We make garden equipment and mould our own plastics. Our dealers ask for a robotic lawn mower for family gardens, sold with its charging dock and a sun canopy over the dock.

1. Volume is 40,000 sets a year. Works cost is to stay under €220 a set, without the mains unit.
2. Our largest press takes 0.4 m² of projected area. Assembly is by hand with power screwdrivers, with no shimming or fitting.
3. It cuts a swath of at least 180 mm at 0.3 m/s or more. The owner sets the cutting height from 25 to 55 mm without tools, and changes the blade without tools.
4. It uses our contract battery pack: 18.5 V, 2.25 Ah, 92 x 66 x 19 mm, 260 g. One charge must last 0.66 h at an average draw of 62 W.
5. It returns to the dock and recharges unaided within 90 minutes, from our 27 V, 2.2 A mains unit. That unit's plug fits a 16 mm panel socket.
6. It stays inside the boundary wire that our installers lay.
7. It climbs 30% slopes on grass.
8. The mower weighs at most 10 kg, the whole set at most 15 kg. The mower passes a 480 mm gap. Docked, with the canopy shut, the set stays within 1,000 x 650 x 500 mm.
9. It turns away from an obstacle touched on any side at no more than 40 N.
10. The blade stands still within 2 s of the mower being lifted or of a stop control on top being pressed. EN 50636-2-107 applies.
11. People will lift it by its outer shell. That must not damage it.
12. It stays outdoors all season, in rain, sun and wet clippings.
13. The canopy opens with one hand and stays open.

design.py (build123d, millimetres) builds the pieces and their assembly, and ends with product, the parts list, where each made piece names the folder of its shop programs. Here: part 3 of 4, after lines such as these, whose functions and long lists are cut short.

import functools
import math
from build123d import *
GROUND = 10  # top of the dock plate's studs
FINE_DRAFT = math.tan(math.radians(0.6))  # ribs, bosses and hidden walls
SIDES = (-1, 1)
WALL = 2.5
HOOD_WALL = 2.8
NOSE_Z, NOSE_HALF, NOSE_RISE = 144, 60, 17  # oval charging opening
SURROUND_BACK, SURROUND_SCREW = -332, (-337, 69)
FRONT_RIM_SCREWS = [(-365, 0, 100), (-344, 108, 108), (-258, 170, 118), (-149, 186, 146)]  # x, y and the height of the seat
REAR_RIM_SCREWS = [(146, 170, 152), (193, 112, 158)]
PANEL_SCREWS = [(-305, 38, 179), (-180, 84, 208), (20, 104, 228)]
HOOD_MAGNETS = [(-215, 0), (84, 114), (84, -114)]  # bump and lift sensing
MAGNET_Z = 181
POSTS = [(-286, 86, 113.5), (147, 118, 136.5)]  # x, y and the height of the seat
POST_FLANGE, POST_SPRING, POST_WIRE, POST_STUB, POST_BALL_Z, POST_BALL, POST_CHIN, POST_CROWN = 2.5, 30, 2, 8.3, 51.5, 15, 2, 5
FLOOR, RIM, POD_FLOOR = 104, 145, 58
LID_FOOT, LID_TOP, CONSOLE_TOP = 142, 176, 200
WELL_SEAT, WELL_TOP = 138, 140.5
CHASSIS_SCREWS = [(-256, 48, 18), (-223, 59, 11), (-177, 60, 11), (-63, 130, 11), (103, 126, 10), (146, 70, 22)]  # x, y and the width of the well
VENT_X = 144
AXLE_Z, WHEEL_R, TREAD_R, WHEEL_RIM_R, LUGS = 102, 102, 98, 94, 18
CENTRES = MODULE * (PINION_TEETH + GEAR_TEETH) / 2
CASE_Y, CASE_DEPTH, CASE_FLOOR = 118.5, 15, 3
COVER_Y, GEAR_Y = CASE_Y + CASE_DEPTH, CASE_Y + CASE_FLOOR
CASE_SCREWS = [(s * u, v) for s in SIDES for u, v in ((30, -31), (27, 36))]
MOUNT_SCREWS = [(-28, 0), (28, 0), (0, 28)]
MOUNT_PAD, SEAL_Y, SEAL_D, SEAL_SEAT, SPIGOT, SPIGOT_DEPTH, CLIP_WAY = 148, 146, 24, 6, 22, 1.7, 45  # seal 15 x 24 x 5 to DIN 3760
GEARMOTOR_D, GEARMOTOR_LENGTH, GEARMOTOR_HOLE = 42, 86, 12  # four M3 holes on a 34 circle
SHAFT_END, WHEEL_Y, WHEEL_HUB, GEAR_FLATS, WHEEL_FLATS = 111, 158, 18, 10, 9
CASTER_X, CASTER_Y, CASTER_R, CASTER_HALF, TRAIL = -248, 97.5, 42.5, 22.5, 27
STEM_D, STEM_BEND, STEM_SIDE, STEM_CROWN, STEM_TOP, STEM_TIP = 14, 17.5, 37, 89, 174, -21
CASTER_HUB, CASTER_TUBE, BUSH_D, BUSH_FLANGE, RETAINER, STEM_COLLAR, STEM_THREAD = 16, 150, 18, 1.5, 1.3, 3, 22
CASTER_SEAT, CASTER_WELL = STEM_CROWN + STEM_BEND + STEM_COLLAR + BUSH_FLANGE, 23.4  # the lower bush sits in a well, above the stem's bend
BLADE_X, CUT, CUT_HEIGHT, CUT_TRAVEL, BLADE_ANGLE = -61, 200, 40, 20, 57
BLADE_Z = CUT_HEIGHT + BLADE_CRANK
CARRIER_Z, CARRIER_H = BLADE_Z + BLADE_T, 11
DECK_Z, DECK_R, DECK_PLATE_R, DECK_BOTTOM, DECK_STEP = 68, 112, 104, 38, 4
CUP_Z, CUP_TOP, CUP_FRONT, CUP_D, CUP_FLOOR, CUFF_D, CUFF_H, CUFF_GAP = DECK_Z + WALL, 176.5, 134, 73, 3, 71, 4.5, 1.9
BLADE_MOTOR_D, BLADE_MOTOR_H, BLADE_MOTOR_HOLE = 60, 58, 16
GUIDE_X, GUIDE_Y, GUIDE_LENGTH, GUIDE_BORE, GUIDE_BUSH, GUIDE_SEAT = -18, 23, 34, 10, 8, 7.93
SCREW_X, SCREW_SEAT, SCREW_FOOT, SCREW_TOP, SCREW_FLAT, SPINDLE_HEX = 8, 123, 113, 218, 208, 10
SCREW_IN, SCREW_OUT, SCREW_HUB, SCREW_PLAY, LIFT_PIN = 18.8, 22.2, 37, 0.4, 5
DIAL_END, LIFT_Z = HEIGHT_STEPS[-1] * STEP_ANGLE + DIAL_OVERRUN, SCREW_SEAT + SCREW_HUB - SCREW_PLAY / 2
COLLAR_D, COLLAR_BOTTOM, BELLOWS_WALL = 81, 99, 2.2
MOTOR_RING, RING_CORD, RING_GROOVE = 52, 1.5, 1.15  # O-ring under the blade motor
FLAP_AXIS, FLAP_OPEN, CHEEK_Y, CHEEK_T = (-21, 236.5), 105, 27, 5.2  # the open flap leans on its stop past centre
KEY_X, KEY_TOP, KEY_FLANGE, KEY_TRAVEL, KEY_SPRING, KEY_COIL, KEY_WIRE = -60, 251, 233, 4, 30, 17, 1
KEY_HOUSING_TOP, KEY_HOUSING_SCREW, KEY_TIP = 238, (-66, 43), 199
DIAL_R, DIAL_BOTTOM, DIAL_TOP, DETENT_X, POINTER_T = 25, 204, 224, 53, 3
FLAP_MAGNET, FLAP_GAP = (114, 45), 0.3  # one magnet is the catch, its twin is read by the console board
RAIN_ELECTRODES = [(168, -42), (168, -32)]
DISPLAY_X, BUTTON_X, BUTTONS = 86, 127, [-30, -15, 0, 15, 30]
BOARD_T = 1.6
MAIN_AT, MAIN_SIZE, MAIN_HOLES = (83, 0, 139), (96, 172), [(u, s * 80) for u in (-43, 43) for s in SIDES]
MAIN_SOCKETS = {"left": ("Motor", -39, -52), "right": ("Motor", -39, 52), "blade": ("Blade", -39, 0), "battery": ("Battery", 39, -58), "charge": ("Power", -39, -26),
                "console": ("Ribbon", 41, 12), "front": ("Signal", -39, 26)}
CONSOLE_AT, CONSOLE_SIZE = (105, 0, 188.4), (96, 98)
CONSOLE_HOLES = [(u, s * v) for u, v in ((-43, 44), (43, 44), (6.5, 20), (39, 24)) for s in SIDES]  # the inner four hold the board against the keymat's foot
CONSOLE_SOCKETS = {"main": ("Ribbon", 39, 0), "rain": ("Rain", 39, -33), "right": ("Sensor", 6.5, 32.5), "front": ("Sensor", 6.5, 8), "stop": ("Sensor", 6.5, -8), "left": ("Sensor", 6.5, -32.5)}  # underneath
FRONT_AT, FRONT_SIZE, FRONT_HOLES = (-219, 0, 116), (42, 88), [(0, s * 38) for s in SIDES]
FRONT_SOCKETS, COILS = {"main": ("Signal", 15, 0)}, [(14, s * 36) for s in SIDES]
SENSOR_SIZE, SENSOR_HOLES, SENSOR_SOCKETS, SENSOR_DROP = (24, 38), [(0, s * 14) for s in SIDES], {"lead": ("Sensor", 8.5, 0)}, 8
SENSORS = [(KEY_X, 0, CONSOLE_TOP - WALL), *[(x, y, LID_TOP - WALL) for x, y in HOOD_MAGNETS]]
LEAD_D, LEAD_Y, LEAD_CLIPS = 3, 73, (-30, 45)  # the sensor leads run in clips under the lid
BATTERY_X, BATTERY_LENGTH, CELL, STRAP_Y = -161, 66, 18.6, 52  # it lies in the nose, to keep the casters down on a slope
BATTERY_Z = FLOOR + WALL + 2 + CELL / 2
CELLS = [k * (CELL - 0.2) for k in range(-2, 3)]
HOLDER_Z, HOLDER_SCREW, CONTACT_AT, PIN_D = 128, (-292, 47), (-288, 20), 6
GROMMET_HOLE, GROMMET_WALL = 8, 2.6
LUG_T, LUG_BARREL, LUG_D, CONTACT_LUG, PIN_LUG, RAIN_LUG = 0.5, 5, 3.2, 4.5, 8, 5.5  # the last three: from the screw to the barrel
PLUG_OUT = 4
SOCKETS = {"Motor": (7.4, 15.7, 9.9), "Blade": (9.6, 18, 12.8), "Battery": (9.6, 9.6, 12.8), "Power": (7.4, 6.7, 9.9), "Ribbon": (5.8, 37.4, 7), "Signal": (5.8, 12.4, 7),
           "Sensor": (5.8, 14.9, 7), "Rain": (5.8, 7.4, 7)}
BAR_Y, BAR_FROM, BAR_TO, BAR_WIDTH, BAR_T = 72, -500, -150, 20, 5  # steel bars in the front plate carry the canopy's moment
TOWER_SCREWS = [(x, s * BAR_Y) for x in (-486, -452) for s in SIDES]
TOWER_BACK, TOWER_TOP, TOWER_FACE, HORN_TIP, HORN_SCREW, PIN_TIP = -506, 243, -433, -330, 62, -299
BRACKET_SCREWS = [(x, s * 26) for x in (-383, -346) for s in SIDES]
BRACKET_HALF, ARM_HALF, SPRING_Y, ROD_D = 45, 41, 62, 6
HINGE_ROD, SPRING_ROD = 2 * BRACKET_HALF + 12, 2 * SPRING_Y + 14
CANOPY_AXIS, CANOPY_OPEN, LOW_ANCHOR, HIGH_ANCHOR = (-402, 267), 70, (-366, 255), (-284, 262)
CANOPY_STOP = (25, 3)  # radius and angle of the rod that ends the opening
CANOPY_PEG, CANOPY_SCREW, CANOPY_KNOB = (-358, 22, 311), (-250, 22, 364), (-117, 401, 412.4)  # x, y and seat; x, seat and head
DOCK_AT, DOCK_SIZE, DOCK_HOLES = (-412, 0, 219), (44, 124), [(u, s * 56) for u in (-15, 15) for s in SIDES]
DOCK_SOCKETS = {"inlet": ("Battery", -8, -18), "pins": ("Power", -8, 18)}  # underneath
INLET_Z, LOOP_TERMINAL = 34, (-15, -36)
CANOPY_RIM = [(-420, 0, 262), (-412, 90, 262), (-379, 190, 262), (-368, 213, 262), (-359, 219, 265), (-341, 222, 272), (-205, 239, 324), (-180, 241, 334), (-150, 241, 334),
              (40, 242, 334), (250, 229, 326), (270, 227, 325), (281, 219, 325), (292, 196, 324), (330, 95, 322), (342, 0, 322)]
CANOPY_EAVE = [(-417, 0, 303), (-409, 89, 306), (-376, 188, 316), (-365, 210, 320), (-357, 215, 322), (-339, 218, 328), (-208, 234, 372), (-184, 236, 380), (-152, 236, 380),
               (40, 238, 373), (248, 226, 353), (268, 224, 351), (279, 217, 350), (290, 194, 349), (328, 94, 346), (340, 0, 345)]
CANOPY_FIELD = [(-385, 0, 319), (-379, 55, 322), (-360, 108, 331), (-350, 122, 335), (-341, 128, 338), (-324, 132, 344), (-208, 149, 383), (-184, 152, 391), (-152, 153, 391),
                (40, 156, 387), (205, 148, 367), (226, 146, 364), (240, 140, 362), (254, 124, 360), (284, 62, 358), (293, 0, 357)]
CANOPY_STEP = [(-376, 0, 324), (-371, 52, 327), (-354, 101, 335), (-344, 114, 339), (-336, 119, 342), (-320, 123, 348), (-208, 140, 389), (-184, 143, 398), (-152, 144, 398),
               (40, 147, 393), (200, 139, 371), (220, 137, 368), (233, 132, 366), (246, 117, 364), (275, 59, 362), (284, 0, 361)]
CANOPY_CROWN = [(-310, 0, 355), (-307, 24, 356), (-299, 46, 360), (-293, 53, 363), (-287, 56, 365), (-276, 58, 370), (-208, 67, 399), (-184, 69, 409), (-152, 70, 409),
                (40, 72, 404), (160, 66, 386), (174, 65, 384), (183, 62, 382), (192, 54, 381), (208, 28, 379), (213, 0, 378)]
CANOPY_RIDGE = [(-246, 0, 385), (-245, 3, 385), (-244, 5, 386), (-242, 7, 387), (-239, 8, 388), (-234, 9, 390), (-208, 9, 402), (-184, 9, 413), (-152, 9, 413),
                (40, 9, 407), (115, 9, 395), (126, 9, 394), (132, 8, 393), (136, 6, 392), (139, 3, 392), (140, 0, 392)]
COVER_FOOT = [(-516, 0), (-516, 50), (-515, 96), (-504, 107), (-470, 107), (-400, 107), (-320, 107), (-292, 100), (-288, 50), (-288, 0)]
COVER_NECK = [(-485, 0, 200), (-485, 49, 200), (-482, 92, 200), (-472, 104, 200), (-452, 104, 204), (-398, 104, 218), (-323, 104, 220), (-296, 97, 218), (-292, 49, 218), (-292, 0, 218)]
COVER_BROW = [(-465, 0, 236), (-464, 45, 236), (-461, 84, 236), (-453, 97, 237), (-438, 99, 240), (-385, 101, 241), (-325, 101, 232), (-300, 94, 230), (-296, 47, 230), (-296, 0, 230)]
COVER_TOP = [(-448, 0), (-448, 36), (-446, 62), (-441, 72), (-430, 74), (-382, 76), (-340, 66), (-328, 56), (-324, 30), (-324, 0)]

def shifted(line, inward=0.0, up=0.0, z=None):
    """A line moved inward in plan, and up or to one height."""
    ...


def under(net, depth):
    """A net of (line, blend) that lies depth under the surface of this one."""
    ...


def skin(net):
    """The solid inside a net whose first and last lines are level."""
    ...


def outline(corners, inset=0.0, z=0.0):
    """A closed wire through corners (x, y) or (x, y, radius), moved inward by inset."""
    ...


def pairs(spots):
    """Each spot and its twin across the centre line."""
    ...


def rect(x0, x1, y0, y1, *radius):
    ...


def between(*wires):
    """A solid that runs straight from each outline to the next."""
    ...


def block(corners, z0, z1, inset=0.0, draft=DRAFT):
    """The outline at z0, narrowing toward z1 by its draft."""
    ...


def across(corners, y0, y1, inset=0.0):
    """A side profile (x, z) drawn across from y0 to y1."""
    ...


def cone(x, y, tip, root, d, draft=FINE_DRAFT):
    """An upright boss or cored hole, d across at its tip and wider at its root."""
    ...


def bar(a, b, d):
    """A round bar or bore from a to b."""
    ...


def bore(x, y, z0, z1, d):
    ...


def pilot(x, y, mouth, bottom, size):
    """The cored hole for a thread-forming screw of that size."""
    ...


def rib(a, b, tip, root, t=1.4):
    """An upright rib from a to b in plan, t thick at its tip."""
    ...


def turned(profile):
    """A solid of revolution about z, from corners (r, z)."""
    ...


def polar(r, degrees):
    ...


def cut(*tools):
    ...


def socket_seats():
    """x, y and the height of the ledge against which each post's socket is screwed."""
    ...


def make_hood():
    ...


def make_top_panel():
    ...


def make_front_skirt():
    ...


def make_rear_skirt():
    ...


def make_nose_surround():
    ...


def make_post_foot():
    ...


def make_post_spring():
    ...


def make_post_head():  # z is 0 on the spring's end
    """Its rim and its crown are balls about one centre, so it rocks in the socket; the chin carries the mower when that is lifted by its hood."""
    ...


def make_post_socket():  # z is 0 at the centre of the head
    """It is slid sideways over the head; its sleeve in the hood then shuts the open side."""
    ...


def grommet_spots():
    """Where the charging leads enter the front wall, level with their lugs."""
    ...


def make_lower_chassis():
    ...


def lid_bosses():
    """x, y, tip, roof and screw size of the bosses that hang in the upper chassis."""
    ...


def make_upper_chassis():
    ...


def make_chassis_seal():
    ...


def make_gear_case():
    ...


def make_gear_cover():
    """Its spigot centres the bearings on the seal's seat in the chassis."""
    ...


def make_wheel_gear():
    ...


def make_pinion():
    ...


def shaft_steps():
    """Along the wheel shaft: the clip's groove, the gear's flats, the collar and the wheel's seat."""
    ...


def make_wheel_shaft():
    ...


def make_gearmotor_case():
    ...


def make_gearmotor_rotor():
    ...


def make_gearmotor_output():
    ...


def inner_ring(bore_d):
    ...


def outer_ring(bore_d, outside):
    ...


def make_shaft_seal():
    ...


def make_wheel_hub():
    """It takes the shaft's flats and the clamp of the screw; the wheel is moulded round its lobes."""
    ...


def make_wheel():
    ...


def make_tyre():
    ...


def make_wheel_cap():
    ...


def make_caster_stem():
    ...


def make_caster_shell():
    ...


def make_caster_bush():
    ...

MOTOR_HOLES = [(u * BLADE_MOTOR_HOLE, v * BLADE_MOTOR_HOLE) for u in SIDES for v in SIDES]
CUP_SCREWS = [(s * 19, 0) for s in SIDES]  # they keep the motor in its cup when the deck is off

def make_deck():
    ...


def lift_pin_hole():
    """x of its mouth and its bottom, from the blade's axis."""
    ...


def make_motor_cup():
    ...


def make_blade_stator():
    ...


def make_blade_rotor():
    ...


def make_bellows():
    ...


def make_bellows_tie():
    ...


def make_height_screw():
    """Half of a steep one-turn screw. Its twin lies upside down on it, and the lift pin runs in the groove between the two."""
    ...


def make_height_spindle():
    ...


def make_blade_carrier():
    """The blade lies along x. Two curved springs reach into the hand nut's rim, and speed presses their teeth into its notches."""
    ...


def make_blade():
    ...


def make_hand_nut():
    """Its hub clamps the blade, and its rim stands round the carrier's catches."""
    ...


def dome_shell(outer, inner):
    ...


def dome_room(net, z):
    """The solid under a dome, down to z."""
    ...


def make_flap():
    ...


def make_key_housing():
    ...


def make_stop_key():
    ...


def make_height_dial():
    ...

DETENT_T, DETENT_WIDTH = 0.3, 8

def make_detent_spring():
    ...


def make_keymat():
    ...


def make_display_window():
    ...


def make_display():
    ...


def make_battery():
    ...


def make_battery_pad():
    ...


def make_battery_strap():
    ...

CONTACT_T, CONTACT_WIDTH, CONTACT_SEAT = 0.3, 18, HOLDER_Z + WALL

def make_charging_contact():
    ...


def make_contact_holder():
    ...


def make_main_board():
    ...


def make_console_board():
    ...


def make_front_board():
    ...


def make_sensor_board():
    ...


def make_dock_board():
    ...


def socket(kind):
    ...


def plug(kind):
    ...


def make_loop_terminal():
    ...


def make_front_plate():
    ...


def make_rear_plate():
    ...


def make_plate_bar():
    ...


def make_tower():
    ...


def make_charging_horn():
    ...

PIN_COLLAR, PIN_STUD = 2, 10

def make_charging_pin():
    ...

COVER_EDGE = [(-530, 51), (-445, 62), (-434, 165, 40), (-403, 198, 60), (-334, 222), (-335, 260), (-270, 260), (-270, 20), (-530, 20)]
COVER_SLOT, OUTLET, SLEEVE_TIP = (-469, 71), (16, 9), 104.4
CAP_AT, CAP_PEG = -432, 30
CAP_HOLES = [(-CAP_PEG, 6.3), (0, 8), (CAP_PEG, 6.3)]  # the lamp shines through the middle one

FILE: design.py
def cover_net(depth):
    net = under([(shifted(COVER_FOOT, z=40), 0), (COVER_NECK, 22), (COVER_BROW, 12), (shifted(COVER_TOP, z=TOWER_TOP), 0)], depth)
    return [(shifted(COVER_FOOT, depth, z=40), 0), *net[1:3], (shifted(COVER_TOP, z=TOWER_TOP - depth), 0)]


def cover_slot(s):
    """The oval cable outlet in the cover's side."""
    (x, z), (w, h) = COVER_SLOT, OUTLET
    return across(rect(x - w / 2, x + w / 2, z - h / 2, z + h / 2, h / 2 - 0.1), s * 101, s * 140)


def make_tower_cover():
    inner = cover_net(WALL)
    with BuildPart() as cover:
        add(skin(cover_net(0)))
        cut(skin([(shifted(inner[0][0], z=30), 0), *inner[1:]]), across(COVER_EDGE, -130, 130))
        for s in SIDES:  # the flute that runs up from each outlet
            x, z = COVER_SLOT
            cut(cover_slot(s), across([(x - 7, z), (x + 7, z), (x + 9, 135), (x - 6, 135)], s * 90, s * 120) & Solid.extrude(Plane.YZ.offset(-490) * Face(outline([(s * 105.3, z), (s * 104.6, 135), (s * 112, 135), (s * 112, z)])), (40, 0, 0)))
        add([cone(CAP_AT, y, TOWER_TOP + 2, TOWER_TOP - 1, d + 2 * WALL) for y, d in CAP_HOLES])  # collars keep the rain out
        cut(*[bore(x, y, 230, 250, 4.6) for x, y in BRACKET_SCREWS], *[cone(CAP_AT, y, TOWER_TOP + 2, 230, d) for y, d in CAP_HOLES])
    return cover.part


def make_tower_cap():
    plan = rect(-15, 15, -46, 46, 12)
    with BuildPart() as cap:
        add(between(outline(plan), outline(plan, 0.05, 1.5), outline(plan, 2.2, 4.5)))
        cut(block(plan, 0, 2.5, 2.2, 0.5))
        add([cone(0, s * CAP_PEG, -7, 3, 5.92) for s in SIDES])
        cut(*[cone(0, s * CAP_PEG, 2.5, -7, 2.6) for s in SIDES])
    return cap.part


def canopy_stop(opened=0):
    """x and z of the rod in the arm that ends the canopy's opening."""
    u, v = polar(CANOPY_STOP[0], CANOPY_STOP[1] + opened)
    return CANOPY_AXIS[0] + u, CANOPY_AXIS[1] + v


def stop_slot(y0, y1):
    """The curved slot in the bracket's cheeks."""
    with BuildSketch(Plane.XZ.offset(-y0)) as slot:
        SlotArc(Edge.make_three_point_arc(canopy_stop(-3), canopy_stop(CANOPY_OPEN / 2), canopy_stop(CANOPY_OPEN - 0.5)), ROD_D + 0.4)
    return Solid.extrude(slot.sketch.face(), (0, y1 - y0, 0))


def cheek_profile():
    (x, z), (hx, hz), fan = CANOPY_AXIS, HIGH_ANCHOR, CANOPY_STOP[0] + 10
    return [(x + 10, TOWER_TOP), (-332, TOWER_TOP), (-327, 204, 3), (hx - 12, 247), (hx + 5, hz - 7), (hx + 4.9, hz - 3), (-345, hz - 3), (x + fan + 1, z, 4), (x + fan, z + fan, fan - 4), (x - 4.5, z + fan, 6),
            (x - 6.5, z - 6.5, 6.4), (x + 9, z - 6.5, 3)]


def bracket_plan(inset=0.0):
    return block(rect(-430, -260, -BRACKET_HALF, BRACKET_HALF), 305, 200, inset - 0.25, FINE_DRAFT)


def bracket_room():
    """The channel between the cheeks."""
    return across([(-420, TOWER_TOP + 3), (-329, TOWER_TOP + 3), (-325, 212, 1.5), (-298.5, 248.8), (-295, 248.8), (-294.9, 240), (-270, 240), (-270, 305), (-420, 305)], -60, 60) & bracket_plan(3.2)


def make_hinge_bracket():
    (x, z), (lx, lz) = CANOPY_AXIS, LOW_ANCHOR
    with BuildPart() as bracket:
        add(across(cheek_profile(), -60, 60) & bracket_plan())
        cut(bracket_room(), stop_slot(-60, 60), bar((x, -60, z), (x, 60, z), 6.1), bar((lx, -60, lz), (lx, 60, lz), 5.9), *[bore(u, v, TOWER_TOP - 1, TOWER_TOP + 4, 4.6) for u, v in BRACKET_SCREWS])
    return bracket.part


def arm_top(down=0.0):
    """The arm's back, with a landing for each of the canopy's bosses."""
    (x0, _, z0), (x1, _, z1), (_, z2, _) = CANOPY_PEG, CANOPY_SCREW, CANOPY_KNOB
    steps = [(-412, 284), (x0 - 14, z0), (x0 + 12, z0), (x1 - 14, z1), (x1 + 12, z1), (-186, z2), (-95, z2)]
    return [(x + down * 0.25, z - down) for x, z in steps] + [(-95, 200), (-412, 200)]


def arm_belly():
    (x, z), (hx, hz) = CANOPY_AXIS, HIGH_ANCHOR
    return [(x - 7, z - 7, 6.5), (-320, z - 7), (hx + 3, hz - 9, 7), (-258, 280), (-190, 376, 30), (-104, 390), (-104.5, 420), (x - 4, 420)]


def arm_plan(inset=0.0):
    return block(rect(-430, -90, -ARM_HALF, ARM_HALF), 245, 425, inset, FINE_DRAFT)


def make_canopy_arm():
    (x, z), (kx, kz, _) = CANOPY_AXIS, CANOPY_KNOB
    with BuildPart() as room:
        add(across(arm_top(3), -50, 50) & arm_plan(2.6))
        cut(cone(kx, 0, kz - 13, kz, 8.4), *[rib((u, -50), (u, 50), bottom, 420, 1.3) for u, bottom in ((-305, 285), (-215, 348), (-150, 386))])
    with BuildPart() as arm:
        add(across(arm_top(), -50, 50) & across(arm_belly(), -50, 50) & arm_plan())
        add(cone(kx, 0, kz - 13, kz - 1, 8.3))
        cut(room.part, bar((x, -50, z), (x, 50, z), 6.2), *[bar((u, -50, w), (u, 50, w), 5.9) for u, w in (HIGH_ANCHOR, canopy_stop())], pilot(kx, 0, kz, kz - 14, 4.2), *[bore(u, v, w - 4, w + 1, 4.6) for u, v, w in pairs([CANOPY_PEG, CANOPY_SCREW])])
    return arm.part


def canopy_net(depth):
    net = under([(CANOPY_RIM, 0), (CANOPY_EAVE, 6), (CANOPY_FIELD, 3), (CANOPY_STEP, 3), (CANOPY_CROWN, 40), (CANOPY_RIDGE, 0)], depth)
    return [(shifted(CANOPY_RIM, depth), 0), *net[1:]]


def make_canopy():
    x, seat, head = CANOPY_KNOB
    with BuildPart() as bosses:
        add([cone(u, v, w, 420, 8.4) for u, v, w in pairs([CANOPY_SCREW])])
        add([piece for u, v, w in pairs([CANOPY_PEG]) for piece in (rib((u - 7, v), (u + 7, v), w, 420, 1.7), cone(u, v, w - 4, 420, 4.2))])
        add(cone(x, 0, seat, 420, 9))
        cut(*[pilot(u, v, w, w + 20, 4.2) for u, v, w in pairs([CANOPY_SCREW])])
        add(dome_room(canopy_net(HOOD_WALL / 2), 240), mode=Mode.INTERSECT)
    with BuildPart() as canopy:
        add(dome_shell(canopy_net(0), canopy_net(HOOD_WALL)))
        add([bosses.part, cone(x, 0, head, head - 2.5, 10)])
        cut(cone(x, 0, head, seat, 4.5))
    return canopy.part


def rod(length):
    with BuildPart() as pin:
        Cylinder(ROD_D / 2, length)
        chamfer(pin.edges().filter_by(GeomType.CIRCLE), 0.35)
    return pin.part


def make_hinge_rod():
    return rod(HINGE_ROD)


def make_spring_rod():
    return rod(SPRING_ROD)


def coil(outer, wire, length):
    with BuildPart() as spring:
        add(turned(rect(outer / 2 - wire, outer / 2, 0, length)))
    return spring.part


def make_key_spring():
    return coil(KEY_COIL, KEY_WIRE, KEY_SPRING)


SPRING_SPAN = math.dist(LOW_ANCHOR, HIGH_ANCHOR)


def make_canopy_spring():
    """A strut: a compression spring between two collars on a telescopic guide. The pair carries half of the shut canopy, and holds it open in still air only."""
    r, wire, seat, turns = 7.2, 1.6, 11, 13
    helix = Edge.make_helix((SPRING_SPAN - 2 * seat) / turns, SPRING_SPAN - 2 * seat, r, center=(0, 0, seat))
    with BuildPart() as spring:
        add(Solid.sweep(Face(Wire.make_circle(wire / 2, Plane(helix @ 0, z_dir=helix % 0))), Wire([helix]), is_frenet=True))
        for z, way, d in ((0, 1, 7), (SPRING_SPAN, -1, 5)):
            add([bar((0, -1.9, z), (0, 1.9, z), 10), bore(0, 0, z + way * 4, z + way * seat, 3.6), bore(0, 0, z + way * (seat - 1.5), z + way * (seat + 0.3), 17), bore(0, 0, z + way * seat, SPRING_SPAN / 2, d)])
            cut(bar((0, -2, z), (0, 2, z), ROD_D + 0.05))
    return spring.part


# ---- Standard parts

def pan_screw(d, length, head, high, point):
    with BuildPart() as screw:
        add(turned([(0, -length), (d / 2 - point / 2, -length), (d / 2, point - length), (d / 2, 0), (head / 2, 0), (head / 2, high * 0.55), (head * 0.32, high), (0, high)]))
        cut(block(rect(-d / 2, d / 2, -d / 10, d / 10), high * 0.4, high, draft=0), block(rect(-d / 10, d / 10, -d / 2, d / 2), high * 0.4, high, draft=0))
    return screw.part


def tapping(d, length):
    return pan_screw(d, length, 1.9 * d, 0.83 * d, 0.8 * d)

def countersunk(d, length, point):
    with BuildPart() as screw:
        add(turned([(0, -length), (d / 2 - point / 2, -length), (d / 2, point - length), (d / 2, -0.62 * d), (1.12 * d, 0), (0, 0)]))
        with BuildSketch():
            RegularPolygon(d / 3, 6, major_radius=False)
        extrude(amount=-0.4 * d, mode=Mode.SUBTRACT)
    return screw.part


def hexagon_nut(d, across_flats, high, collar=0.0):
    with BuildPart() as nut:
        with BuildSketch():
            RegularPolygon(across_flats / 2, 6, major_radius=False)
        extrude(amount=high)
        if collar:
            add(cone(0, 0, high + collar, high, across_flats * 0.8, 0.37))
        cut(bore(0, 0, 0, high + collar, d))
    return nut.part


def ring(inside, outside, high):
    with BuildPart() as washer:
        add(turned(rect(inside / 2, outside / 2, 0, high)))
    return washer.part


def revolved(profile):
    with BuildPart() as part:
        add(turned(profile))
    return part.part


def make_shaft_clip():
    with BuildPart() as clip:
        with BuildSketch():
            Circle(8)
            Circle(4, mode=Mode.SUBTRACT)
            Polygon((0, -3.25), (9, -3.25), (9, 3.25), (0, 3.25), align=None, mode=Mode.SUBTRACT)
        extrude(amount=1)
    return clip.part


def o_ring(inside):
    with BuildPart() as seal:
        Torus((inside + RING_CORD) / 2, RING_CORD / 2)
    return seal.part


def ring_lug(hole, outside, reach, straight=False):
    """A crimped ring terminal, with its barrel at reach along x, straight or bent up."""
    with BuildPart() as lug:
        with BuildSketch():
            Circle(outside / 2)
            Polygon(*rect(0, reach + straight, -LUG_D / 2, LUG_D / 2), align=None)
            Circle(hole / 2, mode=Mode.SUBTRACT)
        extrude(amount=LUG_T)
        add(bar((reach, 0, LUG_D / 2), (reach + LUG_BARREL, 0, LUG_D / 2), LUG_D) if straight else bore(reach, 0, 0, LUG_BARREL, LUG_D))
    return lug.part


def make_grommet():
    """It is threaded on its lead before the lug is crimped; the lug passes through the hole, and the grommet is pulled in after it."""
    r = GROMMET_HOLE / 2
    with BuildPart() as grommet:
        add(turned([(1, -GROMMET_WALL - 1.5), (r + 1.5, -GROMMET_WALL - 1.5), (r + 1.5, -GROMMET_WALL), (r + 0.2, -GROMMET_WALL), (r + 0.2, 0), (r + 0.7, 0), (r - 0.8, 1.8), (1, 1.8)]))
    return grommet.part


# ---- Places

UP = Pos(0, 0, GROUND)
ABOVE, BELOW, FORWARD, REARWARD = (0, 0, 1), (0, 0, -1), (-1, 0, 0), (1, 0, 0)


def on_dock(x, y, z, way=ABOVE):
    return Location(Plane((x, y, z), z_dir=way))


def on_mower(x, y, z, way=ABOVE):
    return UP * on_dock(x, y, z, way)


def on_axle(side, y, u=0.0, v=0.0):
    """On a wheel's axis, or u and v beside it, with z pointing outward."""
    return UP * Location(Plane((0, side * y, AXLE_Z), x_dir=(-side, 0, 0), z_dir=(0, side, 0))) * Pos(u, v)


def on_caster(side, y, way):
    return on_mower(CASTER_X + TRAIL, side * CASTER_Y + y, CASTER_R, (0, way, 0))


def socket_places(kind):
    """Where the sockets of that kind stand, each with the board that it is soldered to."""
    boards = [("Main board-1", UP * Pos(MAIN_AT), MAIN_SOCKETS, True), ("Console board-1", UP * Pos(CONSOLE_AT), CONSOLE_SOCKETS, False), ("Front board-1", UP * Pos(FRONT_AT), FRONT_SOCKETS, True),
              *[(f"Sensor board-{k + 1}", UP * Pos(x, y, z - SENSOR_DROP - BOARD_T), SENSOR_SOCKETS, False) for k, (x, y, z) in enumerate(SENSORS)], ("Dock board-1", Pos(DOCK_AT), DOCK_SOCKETS, False)]
    return [(name, place * (Pos(u, v, BOARD_T) if top else Location((u, v, 0), (180, 0, 0)))) for name, place, sockets, top in boards for sort, u, v in sockets.values() if sort == kind]


def plug_end(at, sockets, name, top=True, beside=0.0):
    """Where the lead leaves the plug in that socket."""
    kind, u, v = sockets[name]
    high = SOCKETS[kind][2] + PLUG_OUT
    return at[0] + u, at[1] + v + beside, at[2] + (BOARD_T + high if top else -high)


def level(point, z):
    return point[0], point[1], z


def cable(d, corners, body="chassis", finish="black rubber", moving=0, loose=0):
    """A lead along these corners, bent to four diameters. Its first points may ride on the mowing unit, and the next hang loose."""
    p = [Vector(c) + Vector(0, 0, 0 if body == "dock" else GROUND) for c in corners]
    ways = [(b - a).normalized() for a, b in zip(p, p[1:])]
    wanted = [0, *[4 * d * math.tan(math.radians(u.get_angle(v)) / 2) for u, v in zip(ways, ways[1:])], 0]
    fits = [min(1, (b - a).length / (wanted[k] + wanted[k + 1])) for k, (a, b) in enumerate(zip(p, p[1:]))]
    stops = [(p[0], ways[0])]
    for k in range(1, len(p) - 1):
        leg = wanted[k] * min(fits[k - 1:k + 1])
        stops += [(p[k] - ways[k - 1] * leg, ways[k - 1]), (p[k] + ways[k] * leg, ways[k])]
    stops = [stop for stop, after in zip(stops, [*stops[1:], (p[-1], None)]) if (after[0] - stop[0]).length > 2 or stop is stops[0]] + [(p[-1], ways[-1])]
    stops = [stop for k, stop in enumerate(stops) if k == 0 or (stop[0] - p[0]).length > 2]
    del stops[moving:moving + loose]
    return {"d": d, "finish": finish, "through": [["mowing unit" if k < moving else body, [round(v, 2) for v in at], [round(v, 3) for v in way]] for k, (at, way) in enumerate(stops)]}


def harness():
    main, console = functools.partial(plug_end, MAIN_AT, MAIN_SOCKETS), functools.partial(plug_end, CONSOLE_AT, CONSOLE_SOCKETS, top=False)
    front, dock = functools.partial(plug_end, FRONT_AT, FRONT_SOCKETS), functools.partial(plug_end, DOCK_AT, DOCK_SOCKETS, top=False)
    stop, nose, right, left = [plug_end((x, y, z - SENSOR_DROP - BOARD_T), SENSOR_SOCKETS, "lead", False) for x, y, z in SENSORS]
    into = lambda end, z: [level(end, z), end]
    out_of = lambda end, z: [end, level(end, z)]
    floor, riser, roof, pin_z, pack_end = FLOOR + 10.5, 28, LID_TOP - 6.5, NOSE_Z + GROUND, BATTERY_X + BATTERY_LENGTH / 2
    poles = [(-1, "black rubber"), (1, "red rubber")]
    return [
        *[cable(2.6, [(pack_end, CELLS[0] - s * 2, BATTERY_Z + 2), (pack_end + 16, CELLS[0] - s * 2, BATTERY_Z + 2), (-80, -70 - s * 2, floor), (70, -70 - s * 2, floor), (100 - s * 2.5, -94, floor + 8), (100 - s * 2.5, -94, 170),
                      *into(main("battery", beside=s * 2.1), 170)], finish=finish) for s, finish in poles],
        *[cable(4, [*out_of((0, s * 40, AXLE_Z + CENTRES + GEARMOTOR_D / 2), 182), *into(main(name), 182)]) for name, s in zip(("left", "right"), SIDES)],
        cable(4, [*out_of((BLADE_X - 19, 6, CUP_Z + CUP_FLOOR + BLADE_MOTOR_H - 3), 145), (-100, 32, 145), (-106, 84, 130), (-56, 76, floor + 2), (-30, 54, floor), (8, 54, floor), (riser, 29, floor), (riser, 29, 176), *into(main("blade"), 176)],
              moving=4, loose=2),
        *[cable(2, [(CONTACT_AT[0] + CONTACT_LUG + LUG_BARREL, y, z), (-250, y, z), (-226, s * 1.2 - 20, 139), (-160, s * 1.2 - 28, 139), (-112, s * 1.2 - 34, 139), (-80, s * 1.2 - 52, floor), (10, s * 1.2 - 52, floor),
                    (riser - s * 1.6, -38, floor), (riser - s * 1.6, -38, 166), *into(main("charge", beside=s * 1.5), 166)], finish=finish) for (s, finish), (_, y, z) in zip(poles, grommet_spots())],
        cable(3, [*out_of(front("main"), 140), (-135, 0, 140), (-116, 30, floor + 4), (-80, 46, floor), (-20, 46, floor + 4.5), (riser, 48, floor + 4.5), (riser, 48, 168), *into(main("front"), 168)], finish="grey rubber"),
        # The ribbon hangs in a loop behind the main board, so that the lid can stand beside the tub while it is plugged.
        cable(1, [*out_of(main("console"), 157), (137, 12, 157), (137, 12, 114), (137, 46, 114), (168, 46, 114), (168, 0, 114), (168, 0, 168), *into(console("main"), 168)], finish="grey rubber"),
        cable(LEAD_D, [*out_of(nose, 140.5), (-176, 34, 141), (-122, LEAD_Y, roof), (66, LEAD_Y, roof), (86, 8, 164), *into(console("front"), 164)], finish="grey rubber"),
        cable(LEAD_D, [*out_of(stop, 164), (KEY_X + 4, -30, 164), (KEY_X + 4, -46, roof), (KEY_X + 4, -LEAD_Y, roof), (66, -LEAD_Y, roof), (86, -8, 164), *into(console("stop"), 164)], finish="grey rubber"),
        *[cable(LEAD_D, [*out_of(end, 140), (78, s * 91, 140), (78, s * 91, 164), *into(console(name), 164)], finish="grey rubber") for s, end, name in ((1, right, "right"), (-1, left, "left"))],
        *[cable(1.2, [*out_of((x - RAIN_LUG, y, LID_TOP - WALL - LUG_BARREL), 162), *into(console("rain", beside=s * 1.25), 162)], finish="grey rubber") for s, (x, y) in zip(SIDES, RAIN_ELECTRODES)],
        *[cable(2.4, [(TOWER_BACK + 15.35, s * 1.6, INLET_Z), (-470, s * 1.6, INLET_Z), (-470, s * 2.1 - 18, 192), *into(dock("inlet", beside=s * 2.1), 192)], "dock", finish) for s, finish in poles],
        *[cable(2, [(HORN_TIP - 3 - LUG_BARREL, s * (CONTACT_AT[1] - PIN_LUG), pin_z), (-454, s * (CONTACT_AT[1] - PIN_LUG), pin_z), (-454, 18 + s * 1.5, 196), *into(dock("pins", beside=s * 1.5), 196)], "dock", finish) for s, finish in poles],
    ]


if __name__ == "__main__":
    at_blade, turned_blade = UP * Pos(BLADE_X, 0), UP * Location((BLADE_X, 0, 0), (0, 0, -BLADE_ANGLE))
    posts, rim_screws = pairs(POSTS), pairs(FRONT_RIM_SCREWS + REAR_RIM_SCREWS)
    spring_way = Vector(HIGH_ANCHOR[0] - LOW_ANCHOR[0], 0, HIGH_ANCHOR[1] - LOW_ANCHOR[1]).normalized()
    horn_z = NOSE_Z + GROUND

    gear_case, gear_cover, wheel_gear, pinion, wheel_shaft = make_gear_case(), make_gear_cover(), make_wheel_gear(), make_pinion(), make_wheel_shaft()
    gearmotor_case, gearmotor_rotor, gearmotor_output = make_gearmotor_case(), make_gearmotor_rotor(), make_gearmotor_output()
    small_inner, small_outer, large_inner, large_outer = inner_ring(10), outer_ring(10, 26), inner_ring(12), outer_ring(12, 28)
    shaft_seal, shaft_clip, wheel, tyre, wheel_cap = make_shaft_seal(), make_shaft_clip(), make_wheel(), make_tyre(), make_wheel_cap()
    caster_stem, caster_shell, caster_bush = make_caster_stem(), make_caster_shell(), make_caster_bush()
    post_foot, post_head, post_socket, post_spring = make_post_foot(), make_post_head(), make_post_socket(), make_post_spring()
    contact, charging_pin, sensor_board, canopy_spring, spring_rod = make_charging_contact(), make_charging_pin(), make_sensor_board(), make_canopy_spring(), make_spring_rod()
    shell_screw, long_screw, case_screw, board_screw, small_screw = tapping(4.2, 13), tapping(4.2, 16), tapping(3.5, 13), tapping(3.5, 9.5), tapping(2.9, 9.5)
    gearmotor_screw, motor_screw, wheel_screw = countersunk(3, 8, 0.4), pan_screw(4, 12, 8, 3.1, 0.5), pan_screw(6, 12, 12, 4.6, 0.7)
    wheel_washer, caster_washer, caster_nut, pin_nut = ring(6.4, 18, 1.6), ring(15, 28, 2.5), hexagon_nut(STEM_D, 21, 12.8, 4.2), hexagon_nut(5, 8, 4.7, 1.5)
    stem_retainer, rod_retainer, guide_rod = ring(STEM_D - 0.04, 28, RETAINER), ring(5.96, 12, RETAINER), revolved([(0, 0), (3.5, 0), (4, 1), (4, 89), (3.5, 90), (0, 90)])
    hood_magnet, pickup_coil = revolved(rect(0, 5, 0, 4)), revolved([(0, 0), (5, 0), (5, 14), (4.2, 14), (4.2, 16), (0, 16)])
    plate_bar, tower_screw, contact_lug, pin_lug = make_plate_bar(), countersunk(4.2, 19, 3), ring_lug(3.7, 6.6, CONTACT_LUG, True), ring_lug(5.3, 9, PIN_LUG)
    wheel_hub, height_screw, hinge_rod, grommet = make_wheel_hub(), make_height_screw(), make_hinge_rod(), make_grommet()
    stem_collar, guide_bush, small_magnet, cup_screw = ring(STEM_D + 0.05, 22, STEM_COLLAR), ring(8.06, GUIDE_BORE + 0.04, GUIDE_BUSH), revolved(rect(0, 3, 0, 3)), countersunk(4, 10, 0.5)
    rain_electrode, rain_lug, rain_nut = pan_screw(3, 10, 5.6, 2.4, 0.4), ring_lug(3.2, 5.5, RAIN_LUG), hexagon_nut(3, 5.5, 2.4, 1.6)
    sockets, plugs = {kind: socket(kind) for kind in SOCKETS}, {kind: plug(kind) for kind in SOCKETS}

    assembly = Compound(children=[
        Location() * make_front_plate(),  # Front plate-1
        Location() * make_rear_plate(),  # Rear plate-1
        *[Pos(0, s * BAR_Y) * plate_bar for s in SIDES],  # Plate bar
        Location() * make_tower(),  # Tower-1
        Location() * make_tower_cover(),  # Tower cover-1
        Pos(CAP_AT, 0, TOWER_TOP) * make_tower_cap(),  # Tower cap-1
        *[on_dock(CAP_AT, s * CAP_PEG, TOWER_TOP - WALL, BELOW) * rod_retainer for s in SIDES],  # Cap retainer
        Location() * make_charging_horn(),  # Charging horn-1
        *[on_dock(HORN_TIP, s * CONTACT_AT[1], horn_z, REARWARD) * charging_pin for s in SIDES],  # Charging pin
        *[Location(Plane((HORN_TIP - 3, s * CONTACT_AT[1], horn_z), x_dir=(0, -s, 0), z_dir=FORWARD)) * pin_lug for s in SIDES],  # Pin lug
        *[on_dock(HORN_TIP - 3 - LUG_T, s * CONTACT_AT[1], horn_z, FORWARD) * pin_nut for s in SIDES],  # Pin nut
        Pos(DOCK_AT) * make_dock_board(),  # Dock board-1
        Pos(DOCK_AT) * Pos(*LOOP_TERMINAL, BOARD_T) * make_loop_terminal(),  # Loop terminal-1
        on_dock(TOWER_BACK - 0.65, 0, INLET_Z, FORWARD) * revolved([(0, -16), (7.6, -16), (7.6, -7), (8.5, -3.1), (7.95, -3.1), (7.95, 0), (10, 0), (10, 2), (6, 2), (6, -8), (0, -8)]),  # Dock inlet-1
        Location() * make_hinge_bracket(),  # Hinge bracket-1
        Location() * make_canopy_arm(),  # Canopy arm-1
        Location() * make_canopy(),  # Canopy-1
        *[on_dock(x, 0, z, (0, 1, 0)) * hinge_rod for x, z in (CANOPY_AXIS, canopy_stop())],  # Hinge rod
        *[on_dock(x, 0, z, (0, 1, 0)) * spring_rod for x, z in (LOW_ANCHOR, HIGH_ANCHOR)],  # Spring rod
        *[on_dock(x, s * y, z, (0, s, 0)) * rod_retainer for (x, z), y in ((CANOPY_AXIS, BRACKET_HALF), (LOW_ANCHOR, SPRING_Y + 2), (HIGH_ANCHOR, SPRING_Y + 2)) for s in SIDES],  # Rod retainer
        *[Location(Plane((LOW_ANCHOR[0], s * SPRING_Y, LOW_ANCHOR[1]), x_dir=(spring_way.Z, 0, -spring_way.X), z_dir=spring_way)) * canopy_spring for s in SIDES],  # Canopy spring
        *[on_dock(x, y, 0, BELOW) * tower_screw for x, y in TOWER_SCREWS],  # Tower screw
        *[on_dock(TOWER_FACE + 1.5, s * HORN_SCREW, horn_z, REARWARD) * case_screw for s in SIDES],  # Horn screw
        *[on_dock(DOCK_AT[0] + u, v, DOCK_AT[2] + BOARD_T) * board_screw for u, v in DOCK_HOLES],  # Dock board screw
        *[on_dock(x, y, TOWER_TOP + 3) * long_screw for x, y in BRACKET_SCREWS],  # Bracket screw
        *[on_dock(x, y, z - 3, BELOW) * shell_screw for x, y, z in pairs([CANOPY_SCREW])],  # Canopy screw
        on_dock(CANOPY_KNOB[0], 0, CANOPY_KNOB[2]) * tapping(4.2, 22),  # Ridge screw-1

        UP * make_lower_chassis(),  # Lower chassis-1
        UP * make_upper_chassis(),  # Upper chassis-1
        UP * make_chassis_seal(),  # Chassis seal-1
        *[on_mower(x, y, WELL_SEAT, BELOW) * long_screw for x, y, _ in pairs(CHASSIS_SCREWS)],  # Chassis screw
        on_mower(VENT_X, 0, FLOOR) * revolved([(0, -2), (13, -2), (13.5, 0), (9.95, 0), (9.95, WALL + 0.1), (10.4, WALL + 0.1), (9.6, 6), (8.6, 6), (8.6, 0), (0, 0)]),  # Vent plug-1
        *[on_mower(*spot, FORWARD) * grommet for spot in grommet_spots()],  # Grommet

        *[on_axle(s, CASE_Y) * gear_case for s in SIDES],  # Gear case
        *[on_axle(s, COVER_Y) * gear_cover for s in SIDES],  # Gear cover
        *[on_axle(s, CASE_Y, 0, CENTRES) * gearmotor_case for s in SIDES],  # Gearmotor case
        *[on_axle(s, CASE_Y, 0, CENTRES) * gearmotor_rotor for s in SIDES],  # Gearmotor rotor
        *[on_axle(s, CASE_Y, 0, CENTRES) * gearmotor_output for s in SIDES],  # Gearmotor output
        *[on_axle(s, GEAR_Y, u * GEARMOTOR_HOLE, CENTRES + v * GEARMOTOR_HOLE) * gearmotor_screw for s in SIDES for u in SIDES for v in SIDES],  # Gearmotor screw
        *[on_axle(s, GEAR_Y + 1, 0, CENTRES) * pinion for s in SIDES],  # Pinion
        *[on_axle(s, GEAR_Y) * wheel_gear for s in SIDES],  # Wheel gear
        *[on_axle(s, SHAFT_END) * wheel_shaft for s in SIDES],  # Wheel shaft
        *[on_axle(s, GEAR_Y - 8) * small_inner for s in SIDES],  # Case bearing inner ring
        *[on_axle(s, GEAR_Y - 8) * small_outer for s in SIDES],  # Case bearing outer ring
        *[on_axle(s, COVER_Y) * large_inner for s in SIDES],  # Cover bearing inner ring
        *[on_axle(s, COVER_Y) * large_outer for s in SIDES],  # Cover bearing outer ring
        *[on_axle(s, GEAR_Y - 9) * Rot(0, 0, CLIP_WAY + 180) * shaft_clip for s in SIDES],  # Shaft clip
        *[on_axle(s, SEAL_Y) * shaft_seal for s in SIDES],  # Shaft seal
        *[on_axle(s, COVER_Y + WALL, u, v) * case_screw for s in SIDES for u, v in CASE_SCREWS],  # Case screw
        *[on_axle(s, MOUNT_PAD, u, v) * shell_screw for s in SIDES for u, v in MOUNT_SCREWS],  # Drive screw
        *[on_axle(s, WHEEL_Y) * wheel_hub for s in SIDES],  # Wheel hub
        *[on_axle(s, WHEEL_Y) * wheel for s in SIDES],  # Wheel
        *[on_axle(s, WHEEL_Y) * tyre for s in SIDES],  # Tyre
        *[on_axle(s, WHEEL_Y) * wheel_cap for s in SIDES],  # Wheel cap
        *[on_axle(s, WHEEL_Y + WHEEL_HUB) * wheel_washer for s in SIDES],  # Wheel washer
        *[on_axle(s, WHEEL_Y + WHEEL_HUB + 1.6) * wheel_screw for s in SIDES],  # Wheel screw

        *[UP * Pos(CASTER_X, s * CASTER_Y) * caster_stem for s in SIDES],  # Caster stem
        *[on_caster(s, 0, way) * caster_shell for s in SIDES for way in SIDES],  # Caster shell
        *[on_mower(CASTER_X, s * CASTER_Y, z, way) * caster_bush for s in SIDES for z, way in ((CASTER_SEAT, ABOVE), (CASTER_TUBE, BELOW))],  # Caster bush
        *[on_caster(s, -CASTER_HUB - 0.3, -1) * stem_retainer for s in SIDES],  # Axle retainer
        *[place * stem_collar for s in SIDES for place in (on_mower(CASTER_X, s * CASTER_Y, CASTER_SEAT - BUSH_FLANGE, BELOW), on_caster(s, CASTER_HUB + 0.3, 1))],  # Stem collar
        *[on_mower(CASTER_X, s * CASTER_Y, CASTER_TUBE + BUSH_FLANGE + 0.25) * caster_washer for s in SIDES],  # Caster washer
        *[on_mower(CASTER_X, s * CASTER_Y, CASTER_TUBE + BUSH_FLANGE + 2.8) * caster_nut for s in SIDES],  # Caster nut

        at_blade * make_deck(),  # Deck-1
        at_blade * make_motor_cup(),  # Motor cup-1
        at_blade * make_bellows(),  # Bellows-1
        at_blade * Pos(0, 0, COLLAR_BOTTOM + 0.3) * make_bellows_tie(),  # Bellows tie-1
        at_blade * Pos(0, 0, CUP_Z + CUP_FLOOR - RING_GROOVE / 2) * o_ring(MOTOR_RING),  # Motor seal-1
        at_blade * make_blade_stator(),  # Blade motor stator-1
        *[at_blade * on_dock(u, v, DECK_Z, BELOW) * motor_screw for u, v in MOTOR_HOLES],  # Motor screw
        *[at_blade * on_dock(u, v, CUP_Z + 0.02, BELOW) * cup_screw for u, v in CUP_SCREWS],  # Cup screw
        turned_blade * make_blade_rotor(),  # Blade motor rotor-1
        turned_blade * make_blade_carrier(),  # Blade carrier-1
        turned_blade * make_blade(),  # Blade-1
        turned_blade * make_hand_nut(),  # Hand nut-1
        turned_blade * Pos(0, 0, BLADE_Z - WALL - 8.4) * hexagon_nut(10, 16, 8.4),  # Nut insert-1
        *[on_mower(GUIDE_X, s * GUIDE_Y, FLOOR + WALL) * guide_rod for s in SIDES],  # Guide rod
        *[on_mower(GUIDE_X, s * GUIDE_Y, z) * guide_bush for s in SIDES for z in (CUP_TOP - GUIDE_LENGTH, CUP_TOP - GUIDE_BUSH)],  # Guide bush
        on_mower(BLADE_X + lift_pin_hole()[1], 0, LIFT_Z, REARWARD) * revolved([(0, 0), (2, 0), (LIFT_PIN / 2, 0.5), (LIFT_PIN / 2, 19.5), (2, 20), (0, 20)]),  # Lift pin-1
        UP * Pos(SCREW_X, 0) * make_height_spindle(),  # Height spindle-1
        *[UP * Location(Plane((SCREW_X, 0, SCREW_SEAT + SCREW_HUB * (1 - s)), x_dir=FORWARD, z_dir=(0, 0, s))) * height_screw for s in (1, -1)],  # Height screw
        UP * Pos(SCREW_X, 0, SCREW_FLAT - 1.7) * o_ring(7.9),  # Dial seal-1
        UP * Pos(SCREW_X, 0) * make_height_dial(),  # Height dial-1
        on_mower(SCREW_X, 0, SCREW_TOP + WALL) * pan_screw(4, 10, 8, 3.1, 0.5),  # Dial screw-1
        UP * Pos(DETENT_X, 0, CONSOLE_TOP) * make_detent_spring(),  # Detent spring-1
        on_mower(DETENT_X, 0, CONSOLE_TOP + DETENT_T) * small_screw,  # Detent screw-1

        UP * make_key_housing(),  # Key housing-1
        UP * make_stop_key(),  # Stop key-1
        UP * Pos(KEY_X, 0, CONSOLE_TOP) * make_key_spring(),  # Key spring-1
        UP * Pos(KEY_X, 0, KEY_TIP) * small_magnet,  # Key magnet-1
        *[on_mower(x, y, CONSOLE_TOP + WALL) * small_screw for x, y in pairs([KEY_HOUSING_SCREW])],  # Key housing screw
        UP * make_flap(),  # Flap-1
        *[on_mower(x, y, CONSOLE_TOP + FLAP_GAP) * small_magnet for x, y in pairs([FLAP_MAGNET])],  # Flap magnet
        on_mower(FLAP_MAGNET[0], -FLAP_MAGNET[1], CONSOLE_TOP - 3) * small_magnet,  # Catch magnet-1
        on_mower(FLAP_AXIS[0], -40, FLAP_AXIS[1], (0, 1, 0)) * revolved([(0, 0), (1.2, 0), (1.5, 0.5), (1.5, 79.5), (1.2, 80), (0, 80)]),  # Flap pin-1
        UP * Pos(BUTTON_X, 0) * make_keymat(),  # Keymat-1
        UP * Pos(DISPLAY_X, 0, CONSOLE_TOP) * make_display_window(),  # Display window-1
        UP * Pos(DISPLAY_X, 0, CONSOLE_AT[2] + BOARD_T) * make_display(),  # Display-1
        *[on_mower(x, y, LID_TOP) * rain_electrode for x, y in RAIN_ELECTRODES],  # Rain electrode
        *[UP * Location(Plane((x, y, LID_TOP - WALL), x_dir=FORWARD, z_dir=BELOW)) * rain_lug for x, y in RAIN_ELECTRODES],  # Rain lug
        *[on_mower(x, y, LID_TOP - WALL - LUG_T, BELOW) * Rot(0, 0, 30) * rain_nut for x, y in RAIN_ELECTRODES],  # Rain nut

        UP * Pos(MAIN_AT) * make_main_board(),  # Main board-1
        UP * Pos(CONSOLE_AT) * make_console_board(),  # Console board-1
        UP * Pos(FRONT_AT) * make_front_board(),  # Front board-1
        *[UP * Pos(x, y, z - SENSOR_DROP - BOARD_T) * sensor_board for x, y, z in SENSORS],  # Sensor board
        *[on_mower(at[0] + u, v, at[2] + BOARD_T) * board_screw for at, holes in ((MAIN_AT, MAIN_HOLES), (FRONT_AT, FRONT_HOLES)) for u, v in holes],  # Board screw
        *[on_mower(x, y, tip - BOARD_T, BELOW) * small_screw for x, y, tip, _, size in lid_bosses() if size == 2.9],  # Lid board screw
        *[place * sockets["Motor"] for _, place in socket_places("Motor")],  # Motor socket
        *[place * plugs["Motor"] for _, place in socket_places("Motor")],  # Motor plug
        *[place * sockets["Battery"] for _, place in socket_places("Battery")],  # Battery socket
        *[place * plugs["Battery"] for _, place in socket_places("Battery")],  # Battery plug
        *[place * sockets["Power"] for _, place in socket_places("Power")],  # Power socket
        *[place * plugs["Power"] for _, place in socket_places("Power")],  # Power plug
        *[place * sockets["Ribbon"] for _, place in socket_places("Ribbon")],  # Ribbon socket
        *[place * plugs["Ribbon"] for _, place in socket_places("Ribbon")],  # Ribbon plug
        *[place * sockets["Signal"] for _, place in socket_places("Signal")],  # Signal socket
        *[place * plugs["Signal"] for _, place in socket_places("Signal")],  # Signal plug
        *[place * sockets["Blade"] for _, place in socket_places("Blade")],  # Blade socket
        *[place * plugs["Blade"] for _, place in socket_places("Blade")],  # Blade plug
        *[place * sockets["Sensor"] for _, place in socket_places("Sensor")],  # Sensor socket
        *[place * plugs["Sensor"] for _, place in socket_places("Sensor")],  # Sensor plug
        *[place * sockets["Rain"] for _, place in socket_places("Rain")],  # Rain socket
        *[place * plugs["Rain"] for _, place in socket_places("Rain")],  # Rain plug
        *[on_mower(FRONT_AT[0] + u, v, FRONT_AT[2] + BOARD_T) * pickup_coil for u, v in COILS],  # Pickup coil
        UP * Location((BATTERY_X, 0, BATTERY_Z), (0, 90, 0)) * make_battery(),  # Battery-1
        UP * Pos(BATTERY_X, 0, FLOOR + WALL) * make_battery_pad(),  # Battery pad-1
        UP * Pos(BATTERY_X, 0, BATTERY_Z + CELL / 2) * make_battery_strap(),  # Battery strap-1
        *[on_mower(BATTERY_X, s * STRAP_Y, BATTERY_Z + CELL / 2 + WALL) * shell_screw for s in SIDES],  # Strap screw
        UP * make_contact_holder(),  # Contact holder-1
        *[on_mower(x, y, CONTACT_SEAT) * board_screw for x, y in pairs([HOLDER_SCREW])],  # Holder screw
        *[UP * Pos(x, y, CONTACT_SEAT) * contact for x, y in pairs([CONTACT_AT])],  # Charging contact
        *[UP * Pos(x, y, CONTACT_SEAT + CONTACT_T) * contact_lug for x, y in pairs([CONTACT_AT])],  # Contact lug
        *[on_mower(x, y, CONTACT_SEAT + CONTACT_T + LUG_T) * board_screw for x, y in pairs([CONTACT_AT])],  # Contact screw

        *[on_mower(x, y, z) * post_foot for x, y, z in posts],  # Post foot
        *[on_mower(x, y, z - WALL, BELOW) * shell_screw for x, y, z in posts],  # Post screw
        *[on_mower(x, y, z + POST_FLANGE) * post_spring for x, y, z in posts],  # Post spring
        *[on_mower(x, y, z + POST_FLANGE + POST_SPRING) * post_head for x, y, z in posts],  # Post head
        *[UP * Pos(x, y, z + POST_BALL_Z) * post_socket for x, y, z in posts],  # Post socket
        UP * make_hood(),  # Hood-1
        UP * make_top_panel(),  # Top panel-1
        UP * make_front_skirt(),  # Front skirt-1
        UP * make_rear_skirt(),  # Rear skirt-1
        UP * make_nose_surround(),  # Nose surround-1
        *[on_mower(x, y, z + WALL) * board_screw for x, y, z in socket_seats()],  # Hood screw
        *[on_mower(x, y, z - WALL, BELOW) * shell_screw for x, y, z in rim_screws],  # Rim screw
        *[on_mower(x, y, z - WALL, BELOW) * shell_screw for x, y, z in pairs(PANEL_SCREWS)],  # Panel screw
        *[on_mower(x, y, NOSE_Z - 1, BELOW) * board_screw for x, y in pairs([SURROUND_SCREW])],  # Surround screw
        *[on_mower(x, y, MAGNET_Z) * hood_magnet for x, y in HOOD_MAGNETS],  # Hood magnet
    ])

    ORANGE, WHITE, PALE, BLACK, GREY, RED = "#f07a12 plastic", "#f1f1ee plastic", "#d3d4d4 plastic", "#222325 plastic", "#47494b plastic", "#d8261e plastic"
    GEARMOTOR = "brushless motor 42 mm, 18 V 20 W, 2100 rpm, three Hall sensors, with 16:1 planetary gearbox"
    BLADE_MOTOR = "brushless motor 60 mm, 18 V 70 W, 4450 rpm, three Hall sensors, sealed bearings"
    SEALING = "pan-head sealing screw, O-ring under the head,"
    CONNECTORS = {"Motor": "Micro-Fit 3.0 8-way, 5 A", "Blade": "Mini-Fit Plus 8-way, 10 A", "Battery": "Mini-Fit Plus 4-way, 12 A", "Power": "Micro-Fit 3.0 2-way, 8 A", "Ribbon": "JST XH 14-way", "Signal": "JST XH 4-way",
                  "Sensor": "JST XH 5-way", "Rain": "JST XH 2-way"}

    def made(material, finish, *names, **more):
        return {name: {"folder": name.lower().replace(" ", "_"), "material": material, "finish": finish, **more} for name in names}

    def bought(what, *names, **more):
        return {name: {"bought": what, **more} for name in names}

    def some(name, *numbers):
        return [f"{name}-{k}" for k in numbers]

    def first(name, count, start=1):
        return some(name, *range(start, start + count))

    def thread(male, d, pitch, a, b):
        return {"male": male, "d": d, "pitch": pitch, "from": list(a), "to": list(b)}

    def world(x, y, z):
        return [x, y, z + GROUND]

    def put(copies, way=ABOVE, travel=40):
        return {"put": [copies] if isinstance(copies, str) else copies, "from": list(way), "travel": travel}

    def led(copies, *path):
        return {"put": [copies] if isinstance(copies, str) else copies, "path": [list(move) for move in path]}

    def group(name, start, *steps):
        return {"group": name, "steps": [{"put": [start]}, *steps]}

    def fitted(board_name, way):
        """The sockets of a board, and then their plugs."""
        names = [(kind, k + 1) for kind in SOCKETS for k, (name, _) in enumerate(socket_places(kind)) if name == board_name]
        return put([f"{kind} socket-{k}" for kind, k in names], way, 15), put([f"{kind} plug-{k}" for kind, k in names], way, 15)

    def drive_unit(k, s):
        out = (0, s, 0)
        return group(f"drive {k}", f"Gear case-{k}", put([f"Case bearing inner ring-{k}", f"Case bearing outer ring-{k}"], out),
                     put([f"Gearmotor case-{k}", f"Gearmotor rotor-{k}", f"Gearmotor output-{k}"], (0, -s, 0)), put(first("Gearmotor screw", 4, 4 * k - 3), out), put(f"Pinion-{k}", out), put(f"Wheel gear-{k}", out),
                     put(f"@cover {k}", out), put(first("Case screw", 4, 4 * k - 3), out))

    SIDE_NAMES = [(1, -1, "left"), (2, 1, "right")]
    POST_NAMES = ["front left post", "front right post", "rear left post", "rear right post"]
    balls = [world(x, y, z + POST_BALL_Z) for x, y, z in posts]
    sensor_boards, hood_magnets, lid_screws = first("Sensor board", len(SENSORS)), first("Hood magnet", len(HOOD_MAGNETS)), first("Lid board screw", len(SENSORS) * len(SENSOR_HOLES) + len(CONSOLE_HOLES))
    socket_joins = [[f"{kind} {a}-{k + 1}", name if a == "socket" else f"{kind} socket-{k + 1}", how] for kind in SOCKETS for k, (name, _) in enumerate(socket_places(kind)) for a, how in (("socket", "solder"), ("plug", "press"))]
    on_board = lambda dock: [f"{kind} {a}-{k + 1}" for kind in SOCKETS for k, (name, _) in enumerate(socket_places(kind)) for a in ("socket", "plug") if (name == "Dock board-1") == dock]

    product = {
        "name": "Robotic lawn mower in its dock, with sun canopy",
        "yearly": 40000,
        "pieces": {
            **made("PP", BLACK, "Front plate", "Rear plate"), **made("structural steel S355", "zinc steel", "Plate bar"), **made("ASA", ORANGE, "Tower cover", "Hood"), **made("ASA", WHITE, "Tower cap", "Canopy", "Wheel cap"),
            **made("PA6-GF30", BLACK, "Charging horn", "Hinge bracket", "Canopy arm", "Contact holder", "Gear case", "Gear cover", "Motor cup"),
            **made("PA6-GF30", GREY, "Blade carrier", "Hand nut"), **made("PP-GF30", GREY, "Lower chassis", "Deck"), **made("PP-GF30", BLACK, "Battery strap", "Tower"),
            **made("ASA", PALE, "Top panel", "Upper chassis"), **made("PP", "#303133 plastic", "Front skirt", "Rear skirt", "Wheel"), **made("PP", GREY, "Caster shell"),
            **made("ASA", BLACK, "Nose surround", "Flap", "Key housing", "Height dial"), **made("ASA", RED, "Stop key"),

            **made("acetal (POM)", BLACK, "Post foot", "Post head", "Post socket", "Caster bush", "Height screw"), **made("TPE", "black rubber", "Tyre"),
            **made("rubber EPDM", "black rubber", "Bellows"), **made("silicone", "grey rubber", "Chassis seal", "Keymat"),
            **made("foam", "black rubber", "Battery pad"), **made("PC", "clear", "Display window"),
            **made("sintered steel", "steel", "Wheel gear", "Pinion"), **made("sintered stainless steel", "stainless steel", "Wheel hub"),
            **made("stainless steel 303", "stainless steel", "Wheel shaft", threads=[thread(False, 6, 1, (0, 0, shaft_steps()[-1]), (0, 0, shaft_steps()[-1] - 14))]),
            **made("stainless steel 303", "stainless steel", "Height spindle", threads=[thread(False, 4, 0.7, (0, 0, SCREW_TOP), (0, 0, SCREW_TOP - 10))]),
            **made("stainless steel 304", "stainless steel", "Hinge rod", "Spring rod"),
            **made("structural steel S355", "zinc steel", "Caster stem", threads=[thread(True, STEM_D, 2, (0, 0, STEM_TOP), (0, 0, STEM_TOP - STEM_THREAD))]),
            **made("brass C260", "nickel", "Charging pin", threads=[thread(True, 5, 0.8, (0, 0, -PIN_STUD), (0, 0, -1.2))]),
            **made("steel C45", "dark grey paint", "Blade"), **made("stainless spring steel 301", "stainless steel", "Charging contact", "Detent spring", flexible=True),
            **made("stainless steel 304", "stainless steel", "Key spring"),
            **made("FR4", "green", "Main board", "Console board", "Front board", "Sensor board", "Dock board"),
            **bought(GEARMOTOR, "Gearmotor case", finish="steel", material="steel", grams=390, threads=[thread(False, 3, 0.5, (u * GEARMOTOR_HOLE, v * GEARMOTOR_HOLE, 0), (u * GEARMOTOR_HOLE, v * GEARMOTOR_HOLE, -8)) for u in SIDES for v in SIDES]),
            **bought(GEARMOTOR, "Gearmotor rotor", finish="steel", material="steel", grams=75), **bought(GEARMOTOR, "Gearmotor output", finish="steel", material="steel", grams=85),
            **bought(BLADE_MOTOR, "Blade motor stator", finish="aluminium", material="steel", grams=560, threads=[thread(False, 4, 0.7, (u, v, CUP_Z + CUP_FLOOR), (u, v, CUP_Z + CUP_FLOOR + 9)) for u, v in MOTOR_HOLES + CUP_SCREWS]),
            **bought(BLADE_MOTOR, "Blade motor rotor", finish="steel", material="steel", grams=220, threads=[thread(True, 10, 1.5, (0, 0, CUT_HEIGHT + 1), (0, 0, CARRIER_Z))]),
            **{f"{place} bearing {part} ring": {"bought": f"ball bearing {what}", "finish": "steel", "material": "bearing steel 100Cr6", "grams": grams}
               for place, what, weights in (("Case", "6000-2RS, 10 x 26 x 8", (6, 13)), ("Cover", "6001-2RS, 12 x 28 x 8", (7, 15))) for part, grams in zip(("inner", "outer"), weights)},
            **bought("radial shaft seal 15 x 24 x 5", "Shaft seal", finish="black rubber", material="rubber NBR", grams=3), **bought("DIN6799 8", "Shaft clip"), **bought("ORING 8x1.5", "Dial seal"), **bought("ORING 52x1.5", "Motor seal"),
            **bought("self-lubricating polymer plain bearing 8 x 10 x 8", "Guide bush", finish=GREY, material="acetal (POM)", grams=0.3), **bought("ISO2338 5x20", "Lift pin"),
            **bought("ground stainless shaft 8 h6 x 90", "Guide rod", finish="stainless steel", material="stainless steel 420", grams=35),
            **bought("stainless hinge pin 3 x 80, knurled", "Flap pin", finish="stainless steel", material="stainless steel 304", grams=4.5),
            **bought("close-wound stainless spring 2 x 14 x 30, 22 N initial tension", "Post spring", finish="stainless steel", material="stainless spring steel 301", grams=14),
            **bought("spring strut with eyes: compression spring 1.6 x 16 on a telescopic guide, 80 to 128 long, 78 to 8 N", "Canopy spring", finish="stainless steel", material="stainless spring steel 301", grams=26, flexible=True),
            **bought("push-on retaining clip for 14 mm shafts", "Axle retainer", finish="stainless steel", material="stainless spring steel 301", grams=1.5),
            **bought("washer ISO 8738 14 x 22 x 3", "Stem collar", finish="zinc steel", material="mild steel S235", grams=5.3),
            **bought("push-on retaining clip for 6 mm shafts", "Rod retainer", "Cap retainer", finish="stainless steel", material="stainless spring steel 301", grams=0.4),
            **bought("lithium-ion battery pack, five 18650 cells, 18.5 V 2.25 Ah, with protection board and thermistor", "Battery", finish="#1f63c4 plastic", material="PVC", grams=260),
